We're putting a scanning robot into the hands of our first pilot users, people who survey damaged buildings and yards. A drone that can hover with the full kit is too big and drains its pack, and wheels stop at the first kerb. So I want a hopping quadcopter: a small quadcopter on one springy leg that bounces along and steers in the air. It doesn't have to hover. It must carry 2 kg in all, counting the lidar, the computer, their battery and whatever holds and guards them, and hop 0.6 m high with that on board. It works on hard ground such as concrete, tarmac and packed dirt, and in dry weather only.

It has to carry a lidar we already use: 65 x 65 x 60 mm, four M3 threads on 36 x 48 mm underneath, a plug at the back, 9 to 27 V and 6.5 W. The computer is a stack of open boards 66 mm square and about 40 mm high, with M2 holes on a 58 mm square, 12 V and 15 W. The flight electronics use the usual 30.5 mm hole square. It will fall over, so the lidar needs protection that doesn't blind it. Ready to go with lidar and computer it should weigh no more than 1.2 kg, and it must fit a case 250 x 250 x 600 mm inside without being taken apart.

Users change batteries, and whatever wears against the ground, in the field without tools. Anyone must be able to cut power to the rotors by hand without reaching past the blades, and I'd like the computer to keep its data when they do. We'll build five a year, and I need the first ones soon. Aim for about €1,500 a unit, not counting lidar and computer. How you make it and who you buy from is up to you.

## Design

**What a hop costs**

With 2 kg aboard and 0.35 kg allowed for the robot itself, 2.35 kg comes down. A 0.6 m hop ends at √(2 × 9.81 × 0.6) = 3.4 m/s. If the leg takes 85 mm to stop it, it must store 2.35 × 9.81 × 0.685 = 15.8 J, and give most of that back.

Hovering is out. Four 3.5 inch discs would need about 450 W for 2.35 kg even as ideal rotors. 5 inch propellers side by side are already 254 mm wide, which the case forbids. So the leg carries the weight, and the rotors only steer and replace losses. I estimate 4.3 N of thrust upward and 2.4 N in reverse, still to be measured with the rotor guards on, whose spokes cover 7 % of each disc. Pushing up through a 0.6 m climb adds 2.6 J. Pushing down in the fall as well adds 1.4 J, so the hop can lose 23 % of its energy instead of 16 %. That decides for reversible rotors. A motor in the leg would do the same job, but with a drive to carry and to break.

**Rubber, and a rod that mustn't buckle**

A steel coil spring stores about 260 J/kg, so 20 J would weigh 77 g. Sixteen natural rubber bands weigh 14 g and come off the shelf. Each pulls 8 N at rest and 21 N at full stroke, together 128 to 336 N, which over 85 mm stores 19.7 J. Without reverse thrust that would take a 0.75 m hop. Anything harder meets a 6 mm rubber buffer, for which I allow another 400 N. The worst leg load is then 736 N, or 32 g, and the deck's share for 2 kg is 626 N.

The bands hang between two four-armed nylon hooks, one on top of the rod and one under the lower guide. The arms lie 15° from the fore-and-aft axis, so they pass between the leg's side plates.

The rod is 4 mm square and 223 mm long. It sticks out of its guides like a cantilever, and I estimate that in steel it buckles at 320 N at touch-down and 1,160 N at full stroke, against 128 and 736 N. In aluminium, with about a third of the stiffness, it would buckle at about 115 N, before the bands move. So it is 420 stainless, hardened and ground. Its upper end sits in a turned 7075 cap whose flange carries the hook.

The square section also keeps the upper hook from turning and twisting the bands. Plain bushes would be simpler. But with 57 N of side force at the foot near full stroke, the two guides push with about 130 and 74 N, and at a friction of 0.2 that drags 41 N against the bands' 336 N. I use eight 683ZZ ball bearings as rollers, four in each of two printed blocks 57 mm apart. Each turns on an eccentric pin of 0.2 mm throw, which sets the rod's play to 0.08 mm as long as the print's scatter stays within 0.4 mm for a pair.

**Stacking it into 600 mm**

The leg's body is two routed 7075 plates, 4 mm thick and 37 mm apart. A tube would guide the rod as well, but the band arms would need long slots in it and the payload battery would need a home elsewhere. Between plates, the battery lies straight above the rising hook. A 3 mm aluminium stop bar in its tray takes the buffer's blow, with 1 mm of air under the pack.

From the ground, the lower guide starts at 152 mm. Guides, hook, stroke, buffer and battery bring the frame's underside to 361 mm. Flight stack and computer need 65 mm of posts above the 3 mm frame. The deck's top is at 431 mm and the guard's crown at 507 mm.

Carbon plates would be lighter. The mass limit leaves room for aluminium, and the price aim favours it: ordinary sheet, drilled and routed. Frame, deck, side plates, guard hoops and rotor guards are all made so. With five robots a year no mould pays, so blocks, hooks, leg brackets, tray and foot core are sintered PA12, with brass inserts or captive nuts where screws go.

In a straight landing with a centred payload each post puts 157 N on a frame arm. Beside the leg's corner screw, 21 mm inboard, 15 mm of width is left, which gives 6 × 157 × 21 / (15 × 3²) ≈ 150 MPa; 7075 yields near 500. The hole's edge about doubles that stress, and a leaning landing loads one arm more, so the arm's fatigue life has still to be worked out.

Take-off loads the joint the other way: the rod reaches its stop and the airframe snatches it off the ground. I estimate 500 to 600 N, softened by a rubber washer under the cap. The leg then hangs from the frame on four nylon brackets. The plates and what lies between them are about 0.3 of the 2.35 kg and take their own share, which leaves 600 × 2.05 / 2.35 / 4 ≈ 130 N a bracket. Each levers its screw to 130 × 11 / 4 ≈ 360 N. That is too much to trust to an insert, so an M2.5 screw goes through into a steel nut.

**Rotors**

The motors are 1404 size, 3800 KV, hung under the arms at 80 mm radius with 88.9 mm propellers below. Neighbouring discs are 24 mm apart. At full thrust I allow each 2.7 A at 11.1 V, or 30 W. At 20,000 rpm that can't be more than 14 mN·m; the motor gives 15 for good and 30 at peak, for the reversals. Two screws hold each propeller, since it pushes both ways.

Bare propellers would strike first in a fall. So each has a guard, a 3 mm thick arc of 58 mm radius on three spokes, clamped on top of its arm by the motor's screws. The guards stand 13 mm further out than the blades. They also lie higher, but on level ground the line from the foot to a guard still passes more than 6 mm outside the blades.

**Two batteries, and a plug as the stop**

One pack with two branches would be lighter, but a surge of up to 30 A as the rotors reverse could pull its voltage down and restart the computer. So a 3S pack on an open shelf at the rear feeds the drives, flight board and receiver, through a 30 A fuse and an XT30 plug. That plug is tied to the rear left post, 50 mm above the blades, and pulls upward. A hand on the plug itself would reach in over the blades, so each drive pack's half has a cable tie glued round its solder cups, with the tail left on. The tail, bent hot so that it stays upright, goes up round the deck's edge and ends 23 mm above the deck. It is 52 mm long and the blades are 60 mm below the cups, so it can't fall into them. A protected 4S pack feeds a 12 V, 3 A regulator for the computer's 1.3 A and the lidar's 0.55 A.

The payload's leads cross the blades' plane tied to a mast on the tray, 11 mm clear of the tips, then climb the two right posts. The phase wires are tied along the arms. No wire goes to the sliding leg.

**Guarding a lidar without blinding it**

A cage or a clear cover would stand in its view. Two crossed hoops, 3 mm thick and edge-on to the sensor, hide about 3° at each of four legs, level with the dome's base, and pass 10 mm above the dome. Two horns on the deck reach 75 mm back. The lidar's plug ends at about 59 mm but sits higher, and when the robot lies on its rear rotor guards, the hoops alone would keep it only about 2 mm off the ground. With the horns at 75 mm it's more than 4 mm.

**Putting it together**

Rollers and pins go into the blocks first, and the rod's play is set there. The blocks are screwed between the plates. The rod with cap and upper hook drops in from above, and the foot core is bonded on. Tray, brackets and the finished quadcopter follow, then the bands. The deck arrives with lidar and computer fitted, then the hoops. Batteries and propellers come near the end, and the drive plug last. To take the rod out, the bands come off and the hook's cross bolt is drawn through a window in the side plate.

**Check against the brief**

- 2 kg payload: structure sized for 736 N in the leg; to be tested. The rod's margin at full stroke is only 1.6, and a leaning landing bends it as well. Both together must be worked out before release, and the rod made thicker if they're too much for it.
- 0.6 m hop: storage met, 19.7 J against 15.8 J, or 17.2 J with reverse thrust in the fall. That holds for fresh bands; how much pull they lose, kept stretched and in use, has to be measured. Whether the rotors make up the losses is to be tested.
- Case: met, 229 x 229 x 507 mm with the rotor guards, which leaves (250 − 229) / 2 = 10 mm on each side.
- 1.2 kg: to be weighed. My budget was 950 g; with aluminium plates, a steel rod and the rotor guards I expect about 1,100 g, to which a wider foot, stronger arms and the guards' lower rims will add.
- Lidar, computer and flight stack: met, on holes of 36 x 48, 58 x 58 and 30.5 x 30.5 mm. Lidar and computer both take 12 V, and their 1.3 + 0.55 = 1.85 A is within the regulator's 3 A.
- Changes without tools: met for the packs, held by a strap and a releasable tie. The rubber foot pulls off its core; its grip is to be tested.
- Rotor cut-off: met in reach, its pull to be tested. The plug cuts the rotors and the computer stays powered. The hand takes the tie's tail from above the deck, where it ends 455 − 350 = 105 mm over the blades, and doesn't pass them. The radio should disarm them first. The test has to show that the tail still stands upright after hard landings, and that it draws the plug out without slipping off.
- Hard ground, dry weather: missed on packed dirt, where the rounded 13 mm foot presses with at least 736 / 133 = 5.5 MPa in the hardest landing. Even on the bands alone it's 336 / 133 = 2.5 MPa, more than packed dirt usually bears, so the push-on foot must be wider before release. A test on dirt has to settle its size, for a wide foot can bend the rod and load the rollers more when it lands on its edge. The model still has the narrow foot. The foot's grip and wear on concrete and tarmac aren't shown yet and need a trial too. Motors and boards are open, so rain is out.
- Surviving a fall: to be tested. On level ground the rotor guards land before the blades, and the horns before the lidar's plug. A stone or a kerb's edge can still reach a blade below its guard, so the guards need a lower rim. A fall on one guard may also bend its arm. About a third of the push acts across the arm, 77 mm out from the inner end of its slot, where 4.6 mm of width is left: 0.34 × 77 × 6 / (4.6 × 3²) = 3.8 MPa for each newton. 7075 yields near 500, so about 130 N is enough, less than six times the laden weight. The arms must be wider or thicker before release, once the load of a fall is worked out, and with it how far the hoops give toward the dome. Between the rear rotors the guards leave 83 mm open, where the 27 mm wide payload battery slides out. On its way it crosses the blades' plane, where the discs are only 24 mm apart, so the drive plug comes out first and any blade in the way is turned aside by hand.
- €1,500: not costed. Aluminium sheet, printed nylon and off-the-shelf rubber parts serve it. Prices have to be asked, and delivery times too, as you need the first ones soon.

Weak spots still open: a roller is rated at 130 N static, so a landing on full bands may lean only about 9° from the leg's axis, and one hard on the buffer about 4°. Either the blocks get larger rollers, or the steering must be shown to stay within that. The drive pack lasts about 2.5 minutes at continuous full thrust (0.45 Ah at 11 A), so users would need spares. How long a survey must last is a question I still have for you.

design.py (build123d, millimetres) builds the pieces and their assembly, and ends with product, the parts list, where each made piece names the folder of its shop programs. Its other words: bodies: what moves as one, the first standing still; joins: how the copies of a body hold; joints: a tree, each at 0 in the pose drawn; stops: copies that meet at the end of a range; couples: gears, screws, belts and cables; springs: their two ends; cables: drawn only; order: each copy with the way it comes from, and how far; show: about six seconds of the product at work; carries: the load of its use; yearly: how many are made in a year; spec: the ratings, loads, sizes and flows of such a product; drives: what moves each axis; tools: tool points with their payload; balances: it walks, flies, swims or balances. Part 1 of 3:

FILE: design.py
"""Hopping quadcopter: four reversible rotors on one telescopic leg with rubber bands, carrying a lidar and a computer."""
import math

from build123d import *


UP = (Align.CENTER, Align.CENTER, Align.MIN)
DOWN = (Align.CENTER, Align.CENTER, Align.MAX)
SIDES = (-1, 1)
CUT = Mode.SUBTRACT

# ---------------------------------------------------------------- fasteners and fits
# Every steel screw has a nylon locking patch (DIN 267-28), since liquid locker would crack the propellers
PITCH = {2: 0.4, 2.5: 0.45, 3: 0.5}
CLEAR = {2: 2.2, 2.5: 2.7, 3: 3.2}  # ISO 273, fine series
CAP_HEAD = {2: (3.8, 1.5), 2.5: (4.5, 2)}  # ISO 4762: head diameter, key
BUTTON_D, BUTTON_H, BUTTON_KEY = 5.7, 1.65, 2  # ISO 7380 M3
SUNK_HEAD = {2: (4.5, 1.3), 3: (6.7, 2)}  # ISO 10642: head diameter, key
NUT = {2: (4, 1.6), 2.5: (5, 2), 3: (5.5, 2.4)}  # ISO 4032: across flats, height
LOCK_NUT_D, LOCK_NUT_H = 5.2, 4  # ISO 10511 M3: collar diameter, height in all
INSERT_D, INSERT_L, INSERT_HOLE = 3, 3, 4.6  # M2 heat-set insert and the depth of its hole
LEAD_IN = 0.3
ROUTED_R = 1.1  # inside corners and reliefs left by a 2 mm router bit
SLOT_PLAY = 0.3  # a sheet's thickness in a routed slot
PRINT_PLAY = 0.3  # printed part that slides on its mate
GLUE_PLAY = 0.2  # bonded rod in a printed socket
NUT_PLAY = 0.1  # a nut is pushed home in its printed pocket
REAM_STOCK = 0.02  # the pins' holes sinter under size, and are reamed to suit the pin
PLUG_GRIP = 0.04  # a socket's spring fingers on its plug
SHEET = "aluminium 7075-T6"

# ---------------------------------------------------------------- sliding leg
STROKE = 85  # ends at the buffer on the stop bar under the batteries
# The hardened steel rod buckles at 320 N at touch-down, 530 N at half stroke and 1160 N at full stroke: 2.3 times the bands' pull or more, and 1.6 times a landing on the buffer.
ROD, ROD_L, ROD_Z = 4, 223, 9.5
ROD_CORNER_R = 0.75 * ROD
SPIGOT_D, SPIGOT_L, SPIGOT_ROOT_R = ROD - 0.05, 9, 0.4  # the rod's upper end, which seats in the cap
CAP_D, CAP_FLANGE_D, CAP_FLANGE_T, CAP_ROOT_R = 7, 14, 2, 1  # the hook stands on this flange, and both end stops strike the cap
REBOUND_BORE, REBOUND_T = 6, 2.5  # a 3 mm rubber washer as the bands press it; it softens the snatch at take-off
FOOT_D, FOOT_H, FOOT_WALL = 13, 27.5, 2.5
FOOT_BORE = FOOT_D - 2 * FOOT_WALL
CORE_D = FOOT_BORE + 0.6  # the rubber is stretched over this shank, and pulls off when it is worn
COLLAR_D, COLLAR_TOP_D, COLLAR_RIM, COLLAR_H = 12.5, 7.5, 1, 5
HOOK_BOLT_Z, HOOK_BOLT_HOLE = 5, 2.1  # with the bands off and the hook lifted to a window, this bolt comes out and the rod drops free

# ---------------------------------------------------------------- hooks and bands
HOOK_SPLAY = 15  # each arm from the y axis
HOOK_TURNS = (90 - HOOK_SPLAY, 90 + HOOK_SPLAY, 270 - HOOK_SPLAY, 270 + HOOK_SPLAY)
HOOK_REACH, HOOK_W, HOOK_H = 38, 5, 10.5
HOOK_SEAT_Z, HOOK_SEAT_R, HOOK_SEAT_FROM, HOOK_SEAT_TO = 7.5, 2, 14, 33.5
HOOK_LIP_Z, HOOK_TIP_Z = 10, 3
HOOK_HUB_D, HOOK_HUB_CHAMFER = 22, 2  # the hub carries the arms' bending round the rod, behind the bands
HOOK_ROOT_FROM, HOOK_ROOT_W, HOOK_ROOT_H = 8, 9.5, 9.5  # each arm flares from its seat into the hub
HOOK_POCKET, HOOK_BORE_CHAMFER = 2, 0.7  # the chamfer clears the cap's root
HOOK_SCREW_SEAT_Z, HOOK_SCREW_WELL_D = 8.5, 4.4
HOOK_SCREW_X = 7
PEG_D, PEG_H, PEG_PLACES = 2.2, 1.6, ((6.5, 5.5), (-6.5, -5.5))
# Each band, 60 x 5.5 x 1.4 when slack, pulls 8 N on the hooks (90 long) and 21 N at full stroke (175 long); it is drawn as stretched.
# The sixteen pull 128 to 336 N and store 19.7 J; a 0.75 m hop with the 2 kg payload (2.35 kg in all) brings 19.2 J.
# With the lidar alone that hop takes 47 mm of stroke and 22 g; for a softer hop of 15 g, two bands come off each arm.
BAND_PULL = (8, 21)
BANDS_AN_ARM, BAND_W, BAND_T, BAND_PITCH, BAND_FROM = 4, 4.5, 1.1, 4.7, 14.5

# ---------------------------------------------------------------- bearing blocks
BLOCK_H, BLOCK_HUB_W, BLOCK_HUB_L, WING_T = 13, 18, 18, 7
WING_WINDOW_FROM, WING_WINDOW_TO, WING_WINDOW_R, WING_CHORD, WING_STRUT = 10.5, 14.5, 0.5, 1.8, 2.2  # the strut carries the snatch at take-off into solid nylon round the inserts
BLOCK_SCREW_Z = 3.6
TENON_W, TENON_H, TENON_L = 6, 2.2, 2.5
ROD_WAY = ROD + 0.8
ROLLER_BORE, ROLLER_D, ROLLER_W = 3, 7, 3
ROLLER_INNER_D, ROLLER_SHIELD_D, ROLLER_SHIELD_DEEP = 4.3, 6.1, 0.3
ROLLER_PLAY = 0.08  # the rod between two rollers, as set by their pins
ROLLER_AT = (ROD + ROLLER_PLAY + ROLLER_D) / 2
ROLLER_HIGH, ROLLER_LOW = 2.7, -1.3  # one pair above the block's middle and one below, so that the pins pass each other
ROLLER_ROOM, ROLLER_BOSS_D = 0.4, 5.4
# Each roller sits on an eccentric pin. Turned by its slot before the block is fitted, it takes up the block's scatter (0.4 either way in a pair), and later the wear
PIN_THROW, PIN_HEAD_HOLE, PIN_TIP_HOLE, PIN_GRIP, PIN_SEAT_D = 0.2, 3.5, 2.5, 0.06, ROLLER_BORE - 0.01
PIN_SEAT_L, PIN_HEAD_L, PIN_TIP_L, PIN_SLOT = ROLLER_W + PRINT_PLAY, 7, 4, 1

# ---------------------------------------------------------------- side plates
LEG_Z, GUIDE_SPAN, LEG_GAP = 152, 57, 37  # lower end, block to block, between the plates
BLOCK_ZS = (LEG_Z + BLOCK_H / 2, LEG_Z + GUIDE_SPAN + BLOCK_H / 2)
UPPER_HOOK_Z = LEG_Z + GUIDE_SPAN + BLOCK_H + REBOUND_T
PLATE_T, PLATE_L, PLATE_FOOT_W, PLATE_TOP_W = 4, 209, 14, 48
PLATE_X = (LEG_GAP + PLATE_T) / 2
PLATE_TAB_W, PLATE_TOP_BAR = 16, 4
UPPER_CHORD, UPPER_STRUT, UPPER_NODES = 3, 2, (204, 157, 131, 102, 85, 70)
LOWER_CHORD, LOWER_STRUT, LOWER_NODES = 2.2, 1.5, (55, 47, 39, 31, 23, 15)
PLATE_PAD_D = 6  # round each screw in a chord
PLATE_BOLT_Y, PLATE_BOLT_DROP = 20, 4.5
CORNER_W, CORNER_H, CORNER_FROM, CORNER_TO, CORNER_SLOPE = 12, 10, 16.5, 31, 4
CORNER_SCREW_Y, CORNER_POCKET = 27, 2.8  # bolt and nut lie sunk, so that the battery meets only nylon
CORNER_M, CORNER_NUT_DROP = 2.5, 6  # the leg hangs on these screws at each take-off, so each goes through its bracket into a sunk nut

# ---------------------------------------------------------------- frame
FRAME_Z, FRAME_T = LEG_Z + PLATE_L, 3
FRAME_TOP = FRAME_Z + FRAME_T
FRAME_W, FRAME_L, FRAME_BLEND, FRAME_HOLE_D = 53, 62, 4, 27
FRAME_WINDOW_W, FRAME_WINDOW_L, FRAME_WINDOW_Y = 21, 11, 22
ARM_TURNS = (225, 315, 45, 135)  # front left, front right, rear right, rear left
ARM_W, MOTOR_R, MOTOR_PAD_D, MOTOR_VENT_D, POST_R = 9, 80, 19, 4, 55
ROOT_R, ROOT_L, ROOT_FLARE = 45, 20, 15  # each arm widens from here inward, inboard of the payload's posts
ARM_SLOT_R, ARM_SLOT_L, ARM_SLOT_W = 66, 14, 4.4  # lightens each arm outboard of its post
STACK_PITCH = 30.5  # standard flight stack pattern
STRAP_SLOT_W, STRAP_SLOT_L = 2.4, 14
SHELF_W, SHELF_FROM, SHELF_TO, SHELF_WINDOW = 24, 35, 58.5, (16, 14)  # at the rear, where the drive battery is changed in the open
# The rotor guards lie on the arms. Level ground that touches foot and guard stays more than 6 clear of the blades
GUARD_R, GUARD_W, GUARD_T, GUARD_END, GUARD_SPOKE_W, GUARD_SPOKES = 58, 4, 3, 60, 4, (-45, 0, 45)

# ---------------------------------------------------------------- motors (1404: 4 x M2 on 9 mm, T-mount seat) and propellers
MOTOR_D, MOTOR_H, MOTOR_BASE_D, MOTOR_BASE_T, MOTOR_PCD = 18.2, 11.4, 15.7, 2.5, 9
MOTOR_NOTCH_D, MOTOR_TUBE_D, MOTOR_TUBE_H, MOTOR_TUBE_BORE = 5.4, 5.6, 8.4, 3
STATOR_D, STATOR_STACK, STATOR_Z, STATOR_SLOTS, STATOR_SLOT_W, COIL_D, COIL_H = 14, 4, 5.7, 9, 0.7, 12, 5.4
MAGNETS, MAGNET_W, MAGNET_BORE, YOKE_BORE, YOKE_Z, YOKE_H = 12, 3, 14.5, 16.6, 3, 5.4
BELL_T, BELL_SEAT_D, BELL_WINDOWS, BELL_WINDOW_R, BELL_WINDOW_D, BELL_CHAMFER = 2, 7.5, 6, 5.8, 3, 0.8
SHAFT_D, SHAFT_STUD, PROP_SCREW_PITCH = 1.5, 5, 5
MOTOR_BEARING_D, MOTOR_BEARING_W = 4, 2  # 681XZZ
PROP_D, PROP_BLADES, PROP_HUB_D, PROP_HUB_H = 88.9, 3, 9.5, 6
BLADE = ((3.8, 5, 1.8, 32), (9, 8, 1.4, 30), (17, 11.5, 1.2, 26), (27, 11.5, 1, 21), (36, 9.5, 0.8, 16), (42, 6.5, 0.7, 14), (PROP_D / 2, 2.6, 0.5, 13))  # radius, chord, thickness, angle
PROP_TURNS = (206, -4, -9, 206)

# ---------------------------------------------------------------- flight stack
PCB_T = 1.6
ESC_W, ESC_L, ESC_LIFT, FET, FET_H, FET_PITCH = 41, 38, 3, 3.3, 1, 4.4
ESC_PAD_X, ESC_PAD_YS, ESC_PAD, ESC_PAD_H, ESC_INPUT_X = 19, (10.5, 7, 3.5), 2.6, 0.4, 3.8
CAPACITOR_D, CAPACITOR_L, CAPACITOR_LEG, CAPACITOR_LEG_X, CAPACITOR_BACK, CAPACITOR_UP = 8, 12, 0.8, 5, 7, 7
FLIGHT_W, FLIGHT_LIFT, STACK_SPACER_D = 36, 5, 6
FLIGHT_PARTS = ((0, 0, 10, 10, 1.4), (-10, 6, 6, 6, 1), (9, 6, 4.5, 3, 1), (9, 1, 2, 2, 0.8), (14.5, -7, 3, 3, 1.3), (1, -15.5, 8, 5, 4), (0, 15.5, 10, 4.5, 3))  # x, y, w, l, h: processor, radio, inertial sensor, barometer, aerial socket, two lead sockets
ESC_Z = FRAME_TOP + ESC_LIFT
FLIGHT_Z = ESC_Z + PCB_T + FLIGHT_LIFT

# ---------------------------------------------------------------- batteries, tray and regulator
BUFFER_D, BUFFER_H = 12, 6  # met only in a landing above the rated one
STOP_W, STOP_L, STOP_T, STOP_GAP = 16, 36, 3, 1  # takes the blow past the battery into the tray's sides; 400 N bend it 0.13
TRAY_Z, TRAY_T = UPPER_HOOK_Z + HOOK_H + STROKE + BUFFER_H, 2
BAY_Z = TRAY_Z + STOP_T + STOP_GAP
TRAY_RAIL_W, TRAY_RAIL_H, TRAY_RAIL_L, TRAY_SCREW_Y = 6, 6, 40, 17
TRAY_FENCE_H, TRAY_LIP_H, TRAY_LIP_T, TRAY_WINDOW_W, TRAY_WINDOW_L, TRAY_WINDOW_Y = 9, 3, 2, 20, 14, 19.5
APRON_Y, APRON_T = -39, 5  # holds the regulator ahead of the rising hook
MAST_D, MAST_H, MAST_ROOM, MAST_TIE_ZS = 5, 28, 5.2, (335, 354)  # the front leads are tied to it below and above the blades
MAST_Y = APRON_Y - APRON_T / 2
AERIAL_CUP_D, AERIAL_CUP_DEEP, AERIAL_DRAIN_D = 8.6, 5, 2.5  # keeps the radio's aerial from the blades, and its stick from dropping out
BALANCE_PITCH, BALANCE_RIM, BALANCE_T, BALANCE_L, BALANCE_D = 2.5, 2.4, 5.7, 7.8, 1.1  # JST XH
BALANCE_X, BALANCE_WALL, PAYLOAD_CELLS, DRIVE_CELLS = 16, 1.2, 4, 3  # the payload battery's balance plug is parked in a pocket of the tray
BALANCE_Y = APRON_Y + BALANCE_T / 2 + PRINT_PLAY
PAYLOAD_BATTERY = (27, 60, 29)  # four cells on edge
DRIVE_BATTERY = (45, 24, 21)
BATTERY_EDGE, GRIP_PAD, SHELF_PAD, STRAP_W, STRAP_T, STRAP_LAP = 2, (PAYLOAD_BATTERY[0], 10, 2), (SHELF_W, 23, 2), 12, 1, 14
DRIVE_BATTERY_Y, DRIVE_BATTERY_Z = SHELF_FROM + DRIVE_BATTERY[1] / 2, FRAME_TOP + SHELF_PAD[2]
TIE_Z, TIE_W, TIE_T, TIE_HEAD = 340, 3.6, 1.2, (6, 4.5, 5)
ARM_TIE_R, SMALL_TIE_W, SMALL_TIE_T, SMALL_TIE_HEAD = 47.5, 2.5, 0.8, (4.5, 4.5, 3)
BUNDLE_D, POST_TIE_ZS = 3.4, (380, 394)  # the payload's leads on the two right posts
FUSE, DRIVE_LEAD_XS, DRIVE_PLUG_Z = (4, 4, 13), (-19, -15), 400  # the drive's plug is tied to the rear left post, and is pulled upward, 50 above the blades
PULL_OUT, PULL_L = 6.5, 45  # the pull tie's tail passes the deck's edge and ends above the deck; hanging down, it would end 8 short of the blades
REGULATOR_W, REGULATOR_L, REGULATOR_X, REGULATOR_Z = 32, 21, 10, TRAY_Z - 12
REGULATOR_HOLES = ((-12.5, 7), (12.5, 7))
REGULATOR_PADS = {"in": ((-13.3, -3), (-13.3, 1)), "computer": ((9.3, -7.9), (5.3, -7.9)), "lidar": ((13.3, -3.5), (13.3, 0.5))}  # plus, minus
BOARD_R = 1.5
XT30_W, XT30_T, XT30_L, XT30_PITCH, XT30_CUP_D, XT30_CUP_L = 10.2, 5.2, 19, 5, 2.8, 2
XT30_NOSE, XT30_WALL, XT30_PIN_D = 5.5, 0.6, 2
RECEIVER, RECEIVER_EDGE, RECEIVER_X, RECEIVER_Z, RECEIVER_LEAN = (11, 4.4, 26), 1.5, -24, 296, 38
SLEEVE_D, SLEEVE_L, WHISKER_D = 3.4, 20, 0.9

# ---------------------------------------------------------------- posts, deck and guard
POST_D, POST_L, POST_M, POST_THREAD = 5, 43, 2.5, 7.5
STANDOFF_AF, STANDOFF_L, STANDOFF_STUD, STANDOFF_DEPTH = 4.5, 22, 6, 6
DECK_Z, DECK_T = FRAME_TOP + POST_L + STANDOFF_L, 2
DECK_TOP = DECK_Z + DECK_T
DECK_REACH, DECK_TIP_W, DECK_WAIST, DECK_TIP_R = 76, 15, 35, 3
DECK_WINDOW_D, DECK_WINDOW_R = 14, 22
HORN_X, HORN_W, HORN_REACH = 12, 6, 75
HOOP_R, HOOP_DEPTH, HOOP_T, HOOP_RISE, HOOP_FOOT = 73, 6, 3, 3, 10
BRACKET_L, BRACKET_T, BRACKET_H, BRACKET_EDGE = 10, 5, 10.5, 1
BRACKET_R = HOOP_R - BRACKET_L / 2
BRACKET_SIDE = (HOOP_T + BRACKET_T) / 2
BRACKET_HOLE_X, BRACKET_HOLE_Z, BRACKET_THREAD = 1.7, 6.5, 5
TAP_DRILL, TAP_RUN_OUT = {2: 1.6, 2.5: 2.05}, 1.5

# ---------------------------------------------------------------- lidar (Mid-360: 4 x M3 on 36 x 48, M12 connector)
LIDAR_W, LIDAR_H, LIDAR_BODY_H, LIDAR_SHOULDER_R, LIDAR_EDGE = 65, 60, 27, 7, 1.5
LIDAR_FACE_W, LIDAR_RIM, LIDAR_PANEL_DEEP = 61, 2.5, 0.4
LIDAR_CONE_D, LIDAR_COLLAR_D, LIDAR_COLLAR_Z, LIDAR_COLLAR_H, LIDAR_RIBS, LIDAR_RIB = 54, 49, 31, 7, 40, 1.6
LIDAR_FINS, LIDAR_FIN_PITCH, LIDAR_FIN_GAP, LIDAR_FIN_DEEP, LIDAR_FLOOR = 10, 5, 3.2, 5, 3
LIDAR_DOME_D, LIDAR_HOLES, LIDAR_THREAD = 42, (36, 48), 5
M12, M12_L, M12_Z, M12_BOSS, M12_BOSS_T = 12, 8, 14, 19, 2
M12_SCREW_PITCH, M12_SCREW_D, M12_SCREW_H, M12_SCREW_KEY = 14.4, 3.2, 0.8, 1.5
M12_NUT_D, M12_NUT_L, M12_BODY_D, M12_NECK, M12_DROP = 15, 11, 12, 18, 22

# ---------------------------------------------------------------- computer and what plugs into it
PC_W, PC_PITCH, PC_HANGER_AF, PC_HANGER_L, PC_PILLAR_D, PC_PILLAR_L = 63, 58, 3.5, 10, 3.4, 15.8
PORT_BOARD_Z = DECK_Z - PC_HANGER_L - PCB_T
MAIN_BOARD_Z = PORT_BOARD_Z - PC_PILLAR_L - PCB_T
COOLER_W, COOLER_H, COOLER_R, COOLER_LUG, COOLER_WELL_D = 66, 15, 2.5, 2, 5
COOLER_SLOTS, COOLER_SLOT_W, COOLER_SLOT_PITCH = 13, 1.8, 3.2
BLOWER_D, BLOWER_H, BLOWER_HUB_D, BLOWER_BLADES, BLOWER_BLADE_T = 42, 10, 18, 17, 0.8
USB_X, USB_SHELL, USB_DEEP = -11.5, (12, 4.5), 9  # USB type A
USB_SOCKET, USB_Z = [size - PLUG_GRIP for size in USB_SHELL], 3.3
RJ45_X, RJ45, RJ45_DEEP, RJ45_L = 0, (11.7, 8), 12, 21
DC_Y, DC_D, DC_DEEP, DC_BODY_D, DC_BODY_L = 4, 5.5, 9, 8, 18
JACK_Z = 6.5
MAIN_PARTS = ((RJ45_X, 23.5, 16, 16, 13), (24.5, DC_Y, 14, 9, 11), (-8, -6, 22, 36, 3.5), (21, -28, 6, 6, 5), (-23, -27, 5, 7, 6), (-26, 6, 6, 30, 9))  # network jack, supply jack, drive, chokes, board link
MAIN_RIBS, MAIN_RIB, MAIN_RIB_PITCH, MAIN_RIB_AT = 5, (2, 8, 11), 3.2, (9, -27)
PORT_PARTS = ((USB_X, -25, 14, 13, 6.6), (8, -27, 14, 9, 6), (21.5, -28.5, 4.5, 6, 4), (16.8, -30.3, 2, 1.6, 1.4), (-27, -12, 6, 10, 4))  # USB, display, button, lamp, card socket
SENSOR_PORT, PC_BUTTON_D = (14, PC_W / 2 - 2, 8, 4, 4), 2.6  # the sensor's socket faces out at the rear edge
ELBOW, ELBOW_DROP = (15, 10, 15), 3.5
STICK_W, STICK_L, STICK_T, STICK_NECK = 18, 30, 1.2, 12
STICK_SHIELD, STICK_MODULE, STICK_BUTTON = (2.5, 8, 12, 14, 2.2), (2.5, 21, 12, 11, 2.8), (-6.3, 23, 4, 8, 1.6)  # x, drop, w, l, h
STICK_SMALL_PARTS = ((-6.3, 16, 1.6, 2.4, 0.8), (6.5, 28.3, 2.6, 2.6, 1.2), *((x, 28.5, 1, 3, 0.8) for x in (-1.5, 1, 3.5)))  # lamp, test socket, the aerial socket's legs
USB_PINS, USB_PIN, USB_PIN_PITCH = 4, (1, 0.4, 2.5), 2.4
SMA_AF, SMA_L, AERIAL_D, AERIAL_L = 5, 7, 4.6, 25
SENSOR_W, SENSOR_L, SENSOR_T, SENSOR_LIFT, SENSOR_PITCH, SENSOR_SPACER_D = 25, 18, 1, 2, 19, 4
SENSOR_SOCKET = (0, 5.5)
SENSOR_Z = DECK_Z - SENSOR_LIFT


def polar(r, angle, side=0):
    """The point r along a line at that angle, and side to the left of it."""
    a = math.radians(angle)
    return (r * math.cos(a) - side * math.sin(a), r * math.sin(a) + side * math.cos(a))


def corners(w, l):
    return [(sx * w / 2, sy * l / 2) for sx in SIDES for sy in SIDES]


def plate_half_width(height):
    return (PLATE_FOOT_W + (PLATE_TOP_W - PLATE_FOOT_W) * max(height - GUIDE_SPAN, 0) / (PLATE_L - GUIDE_SPAN)) / 2


TRAY_SCREW_Z = BAY_Z - TRAY_T - TRAY_RAIL_H / 2
USB_LEVEL = PORT_BOARD_Z + PCB_T + USB_Z
AERIAL_X, AERIAL_Y = USB_X + 1, -(PC_W + ELBOW[1]) / 2
AERIAL_Z = USB_LEVEL - ELBOW_DROP - ELBOW[2] / 2 - STICK_NECK - STICK_L - SMA_L
PLATE_PADS = [(s * y, z - LEG_Z) for s in SIDES for y, z in ((TRAY_SCREW_Y, TRAY_SCREW_Z), (PLATE_BOLT_Y, FRAME_Z - PLATE_BOLT_DROP))]
PLATE_HOLES = [(0, z - LEG_Z + s * BLOCK_SCREW_Z) for z in BLOCK_ZS for s in SIDES] + PLATE_PADS
HOOP_HOLES = [(s * (BRACKET_R - BRACKET_HOLE_X), BRACKET_HOLE_Z) for s in SIDES]
MOTOR_HOLES = [polar(MOTOR_PCD / 2, 90 * k) for k in range(4)]
POST_HOLES = [polar(POST_R, a) for a in ARM_TURNS]
CORNER_HOLES = corners(2 * PLATE_X, 2 * CORNER_SCREW_Y)
STACK_HOLES = corners(STACK_PITCH, STACK_PITCH)
BRACKET_HOLES = [polar(BRACKET_R + BRACKET_HOLE_X, a, BRACKET_SIDE) for a in ARM_TURNS]
PC_HOLES = corners(PC_PITCH, PC_PITCH)
SENSOR_HOLES = [(s * SENSOR_PITCH / 2, 0) for s in SIDES]
# Each roller in its block, with z toward its pin's head and y toward the pin's axis.
ROLLER_SEATS = [Rot(0, 0, a) * Location(Plane((ROLLER_AT, 0, z), (up, 0, 0), (0, -1, 0))) for z, up, turns in ((ROLLER_HIGH, 1, (180, 0)), (ROLLER_LOW, -1, (270, 90))) for a in turns]
PIN_SEATS = [seat * Pos(0, PIN_THROW) for seat in ROLLER_SEATS]


# ================================================================ routed plates
def lattice_windows(nodes, top, chord, strut, pads=()):
    """The windows between two chords and a zigzag of struts, with rounded corners."""
    inner = [(plate_half_width(h) - chord, h) for h in (nodes[-1], top)]
    zigzag = [Vector((-1) ** (k + 1) * (plate_half_width(h) - chord), h) for k, h in enumerate(nodes)]
    with BuildSketch() as windows:
        Polygon(*inner, *[(-x, h) for x, h in reversed(inner)], align=None)
        for a, b in zip(zigzag, zigzag[1:]):
            with Locations((a + b) / 2):
                Rectangle((b - a).length + strut, strut, rotation=math.degrees(math.atan2(b.Y - a.Y, b.X - a.X)), mode=CUT)
        for pad in pads:
            with Locations(pad):
                Circle(PLATE_PAD_D / 2, mode=CUT)
    with BuildSketch() as rounded:
        for window in windows.faces():
            if window.area > 10 * ROUTED_R**2:
                add(offset(offset(window, -ROUTED_R, mode=Mode.PRIVATE), ROUTED_R, mode=Mode.PRIVATE))
    return rounded.sketch


def make_side_plate():
    upper = lattice_windows(UPPER_NODES, PLATE_L - PLATE_TOP_BAR, UPPER_CHORD, UPPER_STRUT, PLATE_PADS)
    lower = lattice_windows(LOWER_NODES, LOWER_NODES[0], LOWER_CHORD, LOWER_STRUT)
    edge = [(plate_half_width(h), h) for h in (0, GUIDE_SPAN, PLATE_L)]
    with BuildPart() as plate:
        with BuildSketch() as outline:
            Polygon(*edge, *[(-x, h) for x, h in reversed(edge)], align=None)
            fillet(outline.vertices().group_by(Axis.Y)[1], PLATE_TOP_W)
            fillet(outline.vertices().group_by(Axis.Y)[0], ROUTED_R)
            with Locations((0, PLATE_L + FRAME_T / 2)):
                Rectangle(PLATE_TAB_W, FRAME_T)
            chamfer(outline.vertices().group_by(Axis.Y)[-1], 2 * LEAD_IN)
            with Locations(*[(s * (PLATE_TAB_W / 2 + ROUTED_R), PLATE_L) for s in SIDES]):
                Circle(ROUTED_R, mode=CUT)  # reliefs, so that the frame seats on the shoulders
            add(upper, mode=CUT)
            add(lower, mode=CUT)
            with Locations(*[(0, z - LEG_Z) for z in BLOCK_ZS]):
                SlotOverall(TENON_W + PRINT_PLAY, TENON_H + PRINT_PLAY, mode=CUT)
            with Locations(*PLATE_HOLES):
                Circle(CLEAR[2] / 2, mode=CUT)
        extrude(amount=PLATE_T)
    return plate.part


def make_frame():
    """Lies underside up, as it is routed."""
    slot_w, slot_l = PLATE_T + SLOT_PLAY, PLATE_TAB_W + SLOT_PLAY
    root_w = ARM_W + 2 * ROOT_L * math.tan(math.radians(ROOT_FLARE))
    with BuildPart() as frame:
        with BuildSketch() as outline:
            Rectangle(FRAME_W, FRAME_L)
            Rectangle(SHELF_W, SHELF_TO, align=(Align.CENTER, Align.MAX))
            for a in ARM_TURNS[:2]:
                Rectangle(2 * MOTOR_R, ARM_W, rotation=a)
            with PolarLocations(ROOT_R, 4, ARM_TURNS[0]):
                Polygon((0, ARM_W / 2), (-ROOT_L, root_w / 2), (-ROOT_L, -root_w / 2), (0, -ARM_W / 2), align=None)
            with PolarLocations(MOTOR_R, 4, ARM_TURNS[0]):
                Circle(MOTOR_PAD_D / 2)
            fillet([v for v in outline.vertices() if Vector(v).length < MOTOR_R], FRAME_BLEND)
            with Locations((0, -DRIVE_BATTERY_Y)):
                RectangleRounded(*SHELF_WINDOW, FRAME_BLEND, mode=CUT)
            with PolarLocations(ARM_SLOT_R, 4, ARM_TURNS[0]):
                SlotOverall(ARM_SLOT_L, ARM_SLOT_W, mode=CUT)
            Circle(FRAME_HOLE_D / 2, mode=CUT)
            with GridLocations(0, 2 * FRAME_WINDOW_Y, 1, 2):
                SlotOverall(FRAME_WINDOW_W, FRAME_WINDOW_L, mode=CUT)
            with Locations((0, STRAP_T / 2 - SHELF_FROM)):
                SlotOverall(STRAP_SLOT_L + STRAP_SLOT_W, STRAP_SLOT_W, mode=CUT)
            with GridLocations(2 * PLATE_X, 0, 2, 1):
                Rectangle(slot_w, slot_l, mode=CUT)
                with GridLocations(slot_w, slot_l - 2 * ROUTED_R, 2, 2):
                    Circle(ROUTED_R, mode=CUT)
            with PolarLocations(MOTOR_R, 4, ARM_TURNS[0]):
                Circle(MOTOR_VENT_D / 2, mode=CUT)
                with Locations(*MOTOR_HOLES):
                    Circle(CLEAR[2] / 2, mode=CUT)
            for holes, m in ((CORNER_HOLES, CORNER_M), (POST_HOLES, POST_M)):
                with Locations(*holes):
                    Circle(CLEAR[m] / 2, mode=CUT)
        extrude(amount=FRAME_T)
        with Locations(*[(x, y, FRAME_T) for x, y in STACK_HOLES]):
            CounterSinkHole(CLEAR[3] / 2, SUNK_HEAD[3][0] / 2, counter_sink_angle=90)  # flush over the battery
    return frame.part


def make_rotor_guard():
    """An arc on three spokes round the motor's axis; x points away from the robot."""
    inner_r = GUARD_R - GUARD_W
    with BuildPart() as guard:
        with BuildSketch() as outline:
            with BuildLine():
                outer = ThreePointArc(polar(GUARD_R, -GUARD_END), (GUARD_R, 0), polar(GUARD_R, GUARD_END))
                Line(outer @ 1, polar(inner_r, GUARD_END))
                inner = ThreePointArc(polar(inner_r, GUARD_END), (inner_r, 0), polar(inner_r, -GUARD_END))
                Line(inner @ 1, outer @ 0)
            make_face()
            Circle(MOTOR_PAD_D / 2)
            for a in GUARD_SPOKES:
                with Locations(polar(GUARD_R / 2, a)):
                    Rectangle(inner_r, GUARD_SPOKE_W, rotation=a)
            fillet(outline.vertices(), ROUTED_R)
            Circle(MOTOR_VENT_D / 2, mode=CUT)
            with Locations(*MOTOR_HOLES):
                Circle(CLEAR[2] / 2, mode=CUT)
        extrude(amount=GUARD_T)
    return guard.part


def make_deck():
    with BuildPart() as deck:
        with BuildSketch() as outline:
            with BuildLine():
                for a in ARM_TURNS:
                    tip = Line(polar(DECK_REACH, a, -DECK_TIP_W / 2), polar(DECK_REACH, a, DECK_TIP_W / 2))
                    ThreePointArc(tip @ 1, polar(DECK_WAIST, a + 45), polar(DECK_REACH, a + 90, -DECK_TIP_W / 2))
            make_face()
            with GridLocations(2 * HORN_X, 0, 2, 1):
                Rectangle(HORN_W, HORN_REACH - HORN_W / 2, align=(Align.CENTER, Align.MIN))
            fillet(outline.vertices().filter_by(lambda v: v.Y < HORN_REACH - HORN_W or abs(v.X) > DECK_WAIST), DECK_TIP_R)
            with Locations(*[(s * HORN_X, HORN_REACH - HORN_W / 2) for s in SIDES]):
                Circle(HORN_W / 2)
            with PolarLocations(DECK_WINDOW_R, 4):
                Circle(DECK_WINDOW_D / 2, mode=CUT)
            for holes, m in ((BRACKET_HOLES, 2), (POST_HOLES, POST_M), (corners(*LIDAR_HOLES), 3)):
                with Locations(*holes):
                    Circle(CLEAR[m] / 2, mode=CUT)
        extrude(amount=DECK_T)
        with Locations(*[(x, y, DECK_T) for x, y in PC_HOLES + SENSOR_HOLES]):
            CounterSinkHole(CLEAR[2] / 2, SUNK_HEAD[2][0] / 2, counter_sink_angle=90)  # flush under the lidar
    return deck.part


def hoop(open_side):
    """A guard hoop, halved at its crown from above (1) or from below (-1)."""
    floor, slot_w = HOOP_RISE + HOOP_R - (HOOP_DEPTH + open_side * SLOT_PLAY) / 2, HOOP_T + SLOT_PLAY
    with BuildSketch() as opening:
        with Locations((0, HOOP_RISE)):
            Circle(HOOP_R - HOOP_DEPTH)
        Rectangle(2 * (HOOP_R - HOOP_FOOT), 4 * HOOP_R, mode=Mode.INTERSECT)
        fillet([v for v in opening.vertices() if v.Y > HOOP_RISE], 2 * HOOP_FOOT)
    with BuildPart() as part:
        with BuildSketch():
            with BuildLine():
                Polyline((HOOP_R, HOOP_RISE), (HOOP_R, 0), (-HOOP_R, 0), (-HOOP_R, HOOP_RISE))
                ThreePointArc((-HOOP_R, HOOP_RISE), (0, HOOP_RISE + HOOP_R), (HOOP_R, HOOP_RISE))
            make_face()
            add(opening.sketch, mode=CUT)
            with Locations((0, floor + open_side * HOOP_DEPTH / 2)):
                Rectangle(slot_w, HOOP_DEPTH, mode=CUT)
            with Locations(*[(s * slot_w / 2, floor + open_side * ROUTED_R) for s in SIDES]):
                Circle(ROUTED_R, mode=CUT)  # reliefs in the slot's corners
            with Locations(*HOOP_HOLES):
                Circle(CLEAR[2] / 2, mode=CUT)
        extrude(amount=HOOP_T)
    return part.part


def make_lower_hoop():
    return hoop(1)


def make_upper_hoop():
    return hoop(-1)


# ================================================================ printed pieces
def make_bearing_block():
    window_w, window_h = WING_WINDOW_TO - WING_WINDOW_FROM, BLOCK_H - 2 * WING_CHORD
    pocket_w, pocket_r = ROLLER_W + 2 * ROLLER_ROOM, ROLLER_D / 2 + ROLLER_ROOM
    with BuildPart() as block:
        with BuildSketch(Plane.XZ) as truss:
            Rectangle(LEG_GAP, BLOCK_H)
            for s in SIDES:
                with Locations((s * (WING_WINDOW_FROM + window_w / 2), 0)):
                    Rectangle(window_w, window_h, mode=CUT)
                    Rectangle(math.hypot(window_w, window_h), WING_STRUT, rotation=s * math.degrees(math.atan2(window_h, window_w)))
            Rectangle(LEG_GAP, BLOCK_H, mode=Mode.INTERSECT)
            fillet([v for v in truss.vertices() if abs(v.X) < LEG_GAP / 2 - 1], WING_WINDOW_R)
        extrude(amount=WING_T / 2, both=True)
        with BuildSketch():
            RectangleRounded(BLOCK_HUB_W, BLOCK_HUB_L, 1.2)
        extrude(amount=BLOCK_H / 2, both=True)
        for s in SIDES:
            end = Plane((s * LEG_GAP / 2, 0, 0), (0, 1, 0), (s, 0, 0))
            with BuildSketch(end):
                SlotOverall(TENON_W, TENON_H)
            extrude(amount=TENON_L)
            chamfer(block.faces().sort_by(Axis.X)[0 if s < 0 else -1].edges(), LEAD_IN)
            with BuildSketch(end):
                with GridLocations(0, 2 * BLOCK_SCREW_Z, 1, 2):
                    Circle(INSERT_D / 2)
            extrude(amount=-INSERT_HOLE, mode=CUT)
        Box(ROD_WAY, ROD_WAY, BLOCK_H, mode=CUT)
        chamfer([e for e in block.edges() if abs(abs(e.center().Z) - BLOCK_H / 2) < 0.01 and math.hypot(e.center().X, e.center().Y) < ROD_WAY / 2 + 0.01], LEAD_IN)
        with Locations((0, 0, ROLLER_HIGH - pocket_r)):
            Box(2 * (ROLLER_AT + pocket_r), pocket_w, BLOCK_H, align=UP, mode=CUT)  # the upper rollers drop in from above
        with Locations((0, 0, ROLLER_LOW)):
            Box(pocket_w, BLOCK_HUB_L, 2 * pocket_r, mode=CUT)  # the lower ones go in from front and rear
        with Locations(*PIN_SEATS):
            Cylinder(ROLLER_BOSS_D / 2, pocket_w)  # bosses that touch the inner ring only
            Cylinder(ROLLER_BOSS_D / 2, PIN_SEAT_L, mode=CUT)
            Cylinder((PIN_HEAD_HOLE - REAM_STOCK) / 2, BLOCK_HUB_W / 2, align=UP, mode=CUT)
            Cylinder((PIN_TIP_HOLE - REAM_STOCK) / 2, BLOCK_HUB_W / 2, align=DOWN, mode=CUT)
        with Locations(*[(s * HOOK_SCREW_X, 0, -BLOCK_H / 2) for s in SIDES]):
            Cylinder(INSERT_D / 2, INSERT_L + 1, align=UP, mode=CUT)
        with Locations(*[(x, y, -BLOCK_H / 2) for x, y in PEG_PLACES]):
            Cylinder((PEG_D + PRINT_PLAY) / 2, PEG_H + PRINT_PLAY, align=UP, mode=CUT)
    return block.part


def hook_cross():
    """Hub and four arms, standing on z = 0. Each arm has a flared root, a rounded seat for the bands and a lip at its tip."""
    with BuildPart() as arm:
        with BuildSketch(Plane.XZ) as side:
            Polygon((HOOK_SEAT_FROM, 0), (HOOK_REACH, HOOK_TIP_Z), (HOOK_REACH, HOOK_LIP_Z), (HOOK_SEAT_TO, HOOK_LIP_Z), (HOOK_SEAT_TO, HOOK_SEAT_Z), (HOOK_SEAT_FROM, HOOK_SEAT_Z), align=None)
            fillet([v for v in side.vertices() if v.X > HOOK_SEAT_TO - 1 and v.Y != HOOK_SEAT_Z], 1)
        extrude(amount=HOOK_W / 2, both=True)
        with BuildSketch(Plane.YZ.offset(HOOK_SEAT_FROM)):
            with Locations((0, HOOK_SEAT_Z)):
                Rectangle(HOOK_W, 2 * HOOK_SEAT_R)
            RectangleRounded(HOOK_W, 2 * HOOK_SEAT_Z, HOOK_SEAT_R, mode=CUT)
        extrude(amount=HOOK_SEAT_TO - HOOK_SEAT_FROM, mode=CUT)
        for r, w, h in ((HOOK_ROOT_FROM, HOOK_ROOT_W, HOOK_ROOT_H), (HOOK_SEAT_FROM, HOOK_W, HOOK_SEAT_Z)):
            with BuildSketch(Plane.YZ.offset(r)) as root:
                Rectangle(w, h, align=(Align.CENTER, Align.MIN))
                fillet(root.vertices().group_by(Axis.Y)[-1], HOOK_SEAT_R)
        loft(ruled=True)
    with BuildPart() as cross:
        Cylinder(HOOK_HUB_D / 2, HOOK_H, align=UP)
        chamfer(cross.edges().group_by(Axis.Z)[-1], HOOK_HUB_CHAMFER)
        for a in HOOK_TURNS:
            add(arm.part, rotation=(0, 0, a))
    return cross.part


def square_socket(width, depth):
    """Room for the rod, from a mouth with a lead-in on z = 0 upward."""
    with BuildPart() as socket:
        Box(width, width, depth, align=UP)
        with BuildSketch():
            Rectangle(width + 2 * LEAD_IN, width + 2 * LEAD_IN)
        extrude(amount=LEAD_IN, taper=45)
    return socket.part


def make_upper_hook():
    cross = hook_cross()
    with BuildPart() as hook:
        add(cross)
        Cylinder((CAP_D + PRINT_PLAY) / 2, HOOK_H, align=UP, mode=CUT)
        Cylinder(CAP_FLANGE_D / 2 + PRINT_PLAY, CAP_FLANGE_T, align=UP, mode=CUT)
        with Locations((0, 0, CAP_FLANGE_T)):
            Cone((CAP_D + PRINT_PLAY) / 2 + HOOK_BORE_CHAMFER, (CAP_D + PRINT_PLAY) / 2, HOOK_BORE_CHAMFER, align=UP, mode=CUT)
        with Locations(Location((0, 0, HOOK_BOLT_Z), (0, 90, 0))):
            Cylinder((CLEAR[2] + PRINT_PLAY) / 2, HOOK_HUB_D, mode=CUT)  # wide, so that the bolt bears on cap and rod only
        for s in SIDES:
            with BuildSketch(Plane.YZ.offset(s * HOOK_HUB_D / 2)):  # the nut lies in one pocket and the head in the other
                with Locations((0, HOOK_BOLT_Z)):
                    RegularPolygon((NUT[2][0] + NUT_PLAY) / 2, 6, major_radius=False)
            extrude(amount=-s * HOOK_POCKET, mode=CUT)
    return hook.part


def make_lower_hook():
    cross, way = hook_cross(), square_socket(ROD_WAY + PRINT_PLAY, HOOK_H)
    with BuildPart() as hook:
        add(cross)
        with Locations(*[(x, -y) for x, y in PEG_PLACES]):
            Cylinder(PEG_D / 2, PEG_H, align=DOWN)
        chamfer(hook.edges().group_by(Axis.Z)[0], LEAD_IN)
        add(way, mode=CUT)
        with Locations(*[(s * HOOK_SCREW_X, 0, HOOK_H) for s in SIDES]):
            CounterBoreHole(CLEAR[2] / 2, HOOK_SCREW_WELL_D / 2, HOOK_H - HOOK_SCREW_SEAT_Z)
    return hook.part


def make_foot_core():
    socket = square_socket(ROD + GLUE_PLAY, FOOT_H + COLLAR_H - ROD_Z)
    with BuildPart() as core:
        with BuildSketch(Plane.XZ):
            with BuildLine():
                Polyline((FOOT_BORE / 2, FOOT_D / 2), (CORE_D / 2, FOOT_D / 2 + FOOT_WALL), (CORE_D / 2, FOOT_H), (COLLAR_D / 2, FOOT_H), (COLLAR_D / 2, FOOT_H + COLLAR_RIM),
                         (COLLAR_TOP_D / 2, FOOT_H + COLLAR_H), (0, FOOT_H + COLLAR_H), (0, FOOT_WALL))
                RadiusArc((0, FOOT_WALL), (FOOT_BORE / 2, FOOT_D / 2), -FOOT_BORE / 2)
            make_face()
        revolve(axis=Axis.Z)
        with Locations(Location((0, 0, FOOT_H + COLLAR_H), (180, 0, 0))):
            add(socket, mode=CUT)
    return core.part


def make_leg_bracket():
    """A fork over a side plate's top corner. Its top is z = 0, and y is the robot's."""
    plate_edge = [(plate_half_width(PLATE_L - drop) + PRINT_PLAY, -drop) for drop in (CORNER_H, 0)]
    with BuildPart() as bracket:
        with BuildSketch(Plane.YZ) as side:
            Polygon((CORNER_FROM, 0), (CORNER_FROM, -CORNER_H), (CORNER_TO - CORNER_SLOPE, -CORNER_H), (CORNER_TO, CORNER_SLOPE - CORNER_H), (CORNER_TO, 0), align=None)
            fillet(side.vertices().filter_by_position(Axis.Y, -CORNER_H, -1), 1.5)
        extrude(amount=CORNER_W / 2, both=True)
        with BuildSketch(Plane.YZ):
            Polygon((0, 0), (0, -CORNER_H), *plate_edge, align=None)
        extrude(amount=(PLATE_T + PRINT_PLAY) / 2, both=True, mode=CUT)
        with Locations(Location((0, PLATE_BOLT_Y, -PLATE_BOLT_DROP), (0, 90, 0))):
            Cylinder(CLEAR[2] / 2, CORNER_W, mode=CUT)
        for s in SIDES:
            with BuildSketch(Plane.YZ.offset(s * CORNER_W / 2)):  # the nut lies in one pocket and the head in the other
                with Locations((PLATE_BOLT_Y, -PLATE_BOLT_DROP)):
                    RegularPolygon((NUT[2][0] + NUT_PLAY) / 2, 6, major_radius=False, rotation=30)
            extrude(amount=-s * CORNER_POCKET, mode=CUT)
        with Locations((0, CORNER_SCREW_Y)):
            Cylinder(CLEAR[CORNER_M] / 2, CORNER_H, align=DOWN, mode=CUT)
        with BuildSketch(Plane.XY.offset(-CORNER_NUT_DROP)):
            with Locations((0, CORNER_SCREW_Y)):
                RegularPolygon((NUT[CORNER_M][0] + NUT_PLAY) / 2, 6, major_radius=False)
        extrude(amount=-CORNER_H, mode=CUT)
    return bracket.part


def balance_width(cells):
    return cells * BALANCE_PITCH + 2 * BALANCE_RIM


def make_battery_tray():
    """The stop bar's underside is z = 0."""
    room_w, room_l = PAYLOAD_BATTERY[0] + 2 * PRINT_PLAY, PAYLOAD_BATTERY[1] + 2 * PRINT_PLAY
    floor, end, cup_floor = BAY_Z - TRAY_Z, room_l / 2 + TRAY_LIP_T, AERIAL_Z - AERIAL_L - PRINT_PLAY - TRAY_Z
    under, apron_foot = floor - TRAY_T, REGULATOR_Z + REGULATOR_HOLES[0][1] - INSERT_D - TRAY_Z
    pocket_w, pocket_l = balance_width(PAYLOAD_CELLS) + 2 * PRINT_PLAY, BALANCE_T + 2 * PRINT_PLAY
    fence = [(end, under), (end, floor + TRAY_LIP_H), (TRAY_SCREW_Y, floor + TRAY_FENCE_H)]
    with BuildPart() as tray:
        with BuildSketch(Plane.YZ):
            Polygon(*fence, *[(-y, z) for y, z in reversed(fence)], align=None)
        extrude(amount=LEG_GAP / 2, both=True)
        fillet(tray.edges().filter_by(Axis.Z), TRAY_LIP_T)
        with Locations((0, TRAY_LIP_T, floor)):
            Box(room_w, 2 * end, TRAY_FENCE_H, align=UP, mode=CUT)  # open at the rear, where the battery slides in
        with BuildSketch():
            with GridLocations(0, 2 * TRAY_WINDOW_Y, 1, 2):
                RectangleRounded(TRAY_WINDOW_W, TRAY_WINDOW_L, 3)
        extrude(amount=floor, mode=CUT)
        with Locations(*[(s * (LEG_GAP - TRAY_RAIL_W) / 2, 0, under) for s in SIDES]):
            Box(TRAY_RAIL_W, TRAY_RAIL_L, TRAY_RAIL_H, align=DOWN)
        with Locations((0, 0, STOP_T)):
            Box(LEG_GAP, STOP_W + PRINT_PLAY, STOP_T + PRINT_PLAY, align=DOWN, mode=CUT)  # the stop bar slides in from the side
        Box(room_w, STOP_W + PRINT_PLAY, floor, align=UP, mode=CUT)  # and has room to bend under the battery
        for s in SIDES:
            with BuildSketch(Plane.YZ.offset(s * LEG_GAP / 2)):
                with Locations(*[(t * TRAY_SCREW_Y, TRAY_SCREW_Z - TRAY_Z) for t in SIDES]):
                    Circle(INSERT_D / 2)
            extrude(amount=-s * INSERT_HOLE, mode=CUT)
        with BuildSketch(Plane.XY.offset(under)):
            Polygon((AERIAL_X, -room_l / 2), (AERIAL_X, APRON_Y), (BALANCE_X, APRON_Y), (BALANCE_X, -room_l / 2), align=None)
        extrude(amount=TRAY_T)
        with BuildSketch(Plane.XZ.offset(-APRON_Y)):
            with Locations((REGULATOR_X, (floor + apron_foot) / 2)):
                Rectangle(REGULATOR_W, floor - apron_foot)
            with Locations(*[(REGULATOR_X + x, REGULATOR_Z - TRAY_Z + y) for x, y in REGULATOR_HOLES]):
                Circle(INSERT_D / 2, mode=CUT)
        extrude(amount=APRON_T)
        with Locations((0, MAST_Y, floor)):
            Cylinder(MAST_D / 2, MAST_H, align=UP)
        chamfer(tray.edges().group_by(Axis.Z)[-1], 2 * LEAD_IN)
        with Locations((BALANCE_X, BALANCE_Y)):
            Box(pocket_w + 2 * BALANCE_WALL, pocket_l + 2 * BALANCE_WALL, floor + TRAY_LIP_H, align=UP)
        with Locations((BALANCE_X, BALANCE_Y, BALANCE_WALL)):
            Box(pocket_w, pocket_l, BALANCE_L, align=UP, mode=CUT)
        with Locations((AERIAL_X, AERIAL_Y, under)):
            Cylinder(AERIAL_CUP_D / 2, cup_floor + AERIAL_CUP_DEEP - under, align=UP)
        with Locations((AERIAL_X, AERIAL_Y, cup_floor + AERIAL_CUP_DEEP)):
            CounterSinkHole(AERIAL_DRAIN_D / 2, AERIAL_D / 2 + PRINT_PLAY + 2 * LEAD_IN, counter_sink_angle=90)
            Cylinder(AERIAL_D / 2 + PRINT_PLAY, AERIAL_CUP_DEEP, align=DOWN, mode=CUT)
    return tray.part


# ================================================================ metal and boards
def make_rod():
    with BuildPart() as rod:
        Cylinder(ROD_CORNER_R, ROD_L - SPIGOT_L, align=UP)
        chamfer(rod.edges().group_by(Axis.Z)[0], ROD_CORNER_R - ROD / 2 + LEAD_IN)  # turned lead-in
        Cylinder(SPIGOT_D / 2, ROD_L, align=UP)
        chamfer(rod.edges().group_by(Axis.Z)[-1], LEAD_IN)
        fillet(rod.edges().filter_by_position(Axis.Z, ROD_L - SPIGOT_L - 0.01, ROD_L - SPIGOT_L + 0.01).sort_by(SortBy.LENGTH)[0], SPIGOT_ROOT_R)
        Box(ROD, ROD, ROD_L, align=UP, mode=Mode.INTERSECT)
        with Locations(Location((0, 0, UPPER_HOOK_Z + HOOK_BOLT_Z - ROD_Z), (0, 90, 0))):
            Cylinder(HOOK_BOLT_HOLE / 2, ROD, mode=CUT)
    return rod.part


CAP_DEPTH = ROD_Z + ROD_L - UPPER_HOOK_Z


def make_rod_cap():
    with BuildPart() as cap:
        Cylinder(CAP_FLANGE_D / 2, CAP_FLANGE_T, align=UP)
        Cylinder(CAP_D / 2, HOOK_H, align=UP)
        chamfer(cap.edges().group_by(Axis.Z)[-1], LEAD_IN)
        fillet(cap.edges().filter_by_position(Axis.Z, CAP_FLANGE_T - 0.01, CAP_FLANGE_T + 0.01).sort_by(SortBy.LENGTH)[0], CAP_ROOT_R)
        Cylinder(ROD / 2, CAP_DEPTH, align=UP, mode=CUT)  # the rod's end bears on this hole's flat floor
        Cone(ROD / 2 + LEAD_IN, ROD / 2, LEAD_IN, align=UP, mode=CUT)
        with Locations(Location((0, 0, HOOK_BOLT_Z), (0, 90, 0))):
            Cylinder(HOOK_BOLT_HOLE / 2, CAP_D, mode=CUT)
    return cap.part


def make_roller_pin():
    """Head and tip lie on the z axis; the roller's seat between them is off it."""
    with BuildPart() as pin:
        with Locations((0, 0, PIN_SEAT_L / 2)):
            Cylinder((PIN_HEAD_HOLE + PIN_GRIP) / 2, PIN_HEAD_L, align=UP)
        chamfer(pin.edges().filter_by(GeomType.CIRCLE), LEAD_IN / 2)
        with Locations((0, -PIN_THROW)):
            Cylinder(PIN_SEAT_D / 2, PIN_SEAT_L)
        with Locations((0, 0, -PIN_SEAT_L / 2)):
            Cylinder((PIN_TIP_HOLE + PIN_GRIP / 2) / 2, PIN_TIP_L, align=DOWN)
        chamfer(pin.edges().group_by(Axis.Z)[0], LEAD_IN)
        with Locations((0, 0, PIN_SEAT_L / 2 + PIN_HEAD_L)):
            Box(2 * PIN_HEAD_HOLE, PIN_SLOT, PIN_SLOT, align=DOWN, mode=CUT)
    return pin.part


def make_stop_bar():
    with BuildPart() as bar:
        Box(STOP_L, STOP_W, STOP_T, align=UP)
    return bar.part


def make_post():
    with BuildPart() as post:
        Cylinder(POST_D / 2, POST_L, align=UP)
        chamfer(post.edges().filter_by(GeomType.CIRCLE), LEAD_IN)
        with Locations(Location(), Location((0, 0, POST_L), (180, 0, 0))):
            Cylinder(POST_M / 2, POST_THREAD, align=UP, mode=CUT)
            Cylinder(TAP_DRILL[POST_M] / 2, POST_THREAD + TAP_RUN_OUT, align=UP, mode=CUT)
            Cone(POST_M / 2 + LEAD_IN / 2, POST_M / 2, LEAD_IN / 2, align=UP, mode=CUT)
    return post.part


def make_hoop_bracket():
    with BuildPart() as bracket:
        with BuildSketch(Plane.XZ):
            RectangleRounded(BRACKET_L, BRACKET_H, BRACKET_EDGE, align=(Align.CENTER, Align.MIN))
            with Locations((-BRACKET_HOLE_X, BRACKET_HOLE_Z)):
                Circle(1, mode=CUT)  # M2, for the hoop
        extrude(amount=BRACKET_T / 2, both=True)
        with Locations((BRACKET_HOLE_X, 0)):
            Cylinder(1, BRACKET_THREAD, align=UP, mode=CUT)  # M2, for the deck
            Cylinder(TAP_DRILL[2] / 2, BRACKET_THREAD + TAP_RUN_OUT, align=UP, mode=CUT)
    return bracket.part

def bare_board(w, l, thickness, holes, m):
    with BuildPart() as board:
        with BuildSketch():
            RectangleRounded(w, l, BOARD_R)
            with Locations(*holes):
                Circle(CLEAR[m] / 2, mode=CUT)
        extrude(amount=thickness)
    return board.part


def make_regulator_board():
    return bare_board(REGULATOR_W, REGULATOR_L, PCB_T, REGULATOR_HOLES, 2)


def make_sensor_board():
    return bare_board(SENSOR_W, SENSOR_L, SENSOR_T, SENSOR_HOLES, 2)


# ================================================================ bought: motor and propeller
def make_motor_base():
    with BuildPart() as base:
        with BuildSketch():
            Circle(MOTOR_BASE_D / 2)
            with PolarLocations(MOTOR_BASE_D / 2, 4, 45):
                Circle(MOTOR_NOTCH_D / 2, mode=CUT)
            with Locations(*MOTOR_HOLES):
                Circle(1, mode=CUT)
        extrude(amount=MOTOR_BASE_T)
        Cylinder(MOTOR_TUBE_D / 2, MOTOR_TUBE_H, align=UP)
        Cylinder(MOTOR_TUBE_BORE / 2, MOTOR_TUBE_H, align=UP, mode=CUT)
        with Locations((0, 0, 0), (0, 0, MOTOR_TUBE_H - MOTOR_BEARING_W)):
            Cylinder(MOTOR_BEARING_D / 2, MOTOR_BEARING_W, align=UP, mode=CUT)
    return base.part


def make_motor_stator():
    with BuildPart() as stator:
        with Locations((0, 0, STATOR_Z)):
            Cylinder(STATOR_D / 2, STATOR_STACK)
            Cylinder(COIL_D / 2, COIL_H)
            Cylinder(MOTOR_TUBE_D / 2, COIL_H, mode=CUT)
            with PolarLocations(COIL_D / 2, STATOR_SLOTS):
                Box(STATOR_STACK, STATOR_SLOT_W, COIL_H, mode=CUT)
    return stator.part


def make_motor_magnet_ring():
    with BuildPart() as ring:
        with BuildSketch(Plane.XY.offset(YOKE_Z)):
            Circle(MOTOR_D / 2)
            Circle(YOKE_BORE / 2, mode=CUT)
            with PolarLocations(MAGNET_BORE / 2, MAGNETS):
                Rectangle((YOKE_BORE - MAGNET_BORE) / 2 + 0.1, MAGNET_W, align=(Align.MIN, Align.CENTER))
        extrude(amount=YOKE_H)
    return ring.part


def make_motor_bell():
    with BuildPart() as bell:
        with Locations((0, 0, YOKE_Z + YOKE_H)):
            Cylinder(MOTOR_D / 2, BELL_T, align=UP)
            chamfer(bell.edges().group_by(Axis.Z)[-1], BELL_CHAMFER)
            Cylinder(BELL_SEAT_D / 2, MOTOR_H - YOKE_Z - YOKE_H, align=UP)
            Cylinder(MAGNET_BORE / 2, 0.5, align=UP, mode=CUT)
            with PolarLocations(BELL_WINDOW_R, BELL_WINDOWS, 30):
                Cylinder(BELL_WINDOW_D / 2, BELL_T, align=UP, mode=CUT)
            with GridLocations(PROP_SCREW_PITCH, 0, 2, 1):
                Cylinder(1, MOTOR_H, align=UP, mode=CUT)
        Cylinder(SHAFT_D / 2, MOTOR_H + SHAFT_STUD, align=UP)
        chamfer(bell.edges().group_by(Axis.Z)[-1], LEAD_IN / 2)
    return bell.part


def sleeve(bore, d, length):
    with BuildPart() as part:
        Cylinder(d / 2, length, align=UP)
        Cylinder(bore / 2, length, align=UP, mode=CUT)
    return part.part


def make_left_propeller():
    """Three twisted blades on a T-mount hub, whose seat is z = 0."""
    with BuildPart() as blade:
        for r, chord, thick, angle in BLADE:
            with BuildSketch(Plane.YZ.offset(r)):
                with Locations((0, PROP_HUB_H / 2)):
                    Ellipse(chord / 2, thick / 2, rotation=-angle)
        loft()
    with BuildPart() as prop:
        Cylinder(PROP_HUB_D / 2, PROP_HUB_H, rotation=(0, 0, 180 / PROP_BLADES), align=UP)
        for k in range(PROP_BLADES):
            add(blade.part, rotation=(0, 0, k * 360 / PROP_BLADES))
        Cylinder(SHAFT_D / 2, PROP_HUB_H, align=UP, mode=CUT)
        with GridLocations(PROP_SCREW_PITCH, 0, 2, 1):
            Cylinder(CLEAR[2] / 2, PROP_HUB_H, align=UP, mode=CUT)
    return prop.part


def make_right_propeller():
    return mirror(make_left_propeller(), Plane.XZ)


# ================================================================ bought: leg
def make_roller_inner_ring():
    with BuildPart() as ring:
        Cylinder(ROLLER_INNER_D / 2, ROLLER_W)
        Cylinder(ROLLER_BORE / 2, ROLLER_W, mode=CUT)
    return ring.part


def make_roller_outer_ring():
    with BuildPart() as ring:
        Cylinder(ROLLER_D / 2, ROLLER_W)
        Cylinder(ROLLER_SHIELD_D / 2, ROLLER_W, mode=CUT)
        Cylinder(ROLLER_SHIELD_D / 2, ROLLER_W - 2 * ROLLER_SHIELD_DEEP)  # balls and shields
        Cylinder(ROLLER_INNER_D / 2 + 0.03, ROLLER_W, mode=CUT)
    return ring.part


BAND_Z, BAND_L = LEG_Z - HOOK_SEAT_Z, UPPER_HOOK_Z - LEG_Z + 2 * HOOK_SEAT_Z
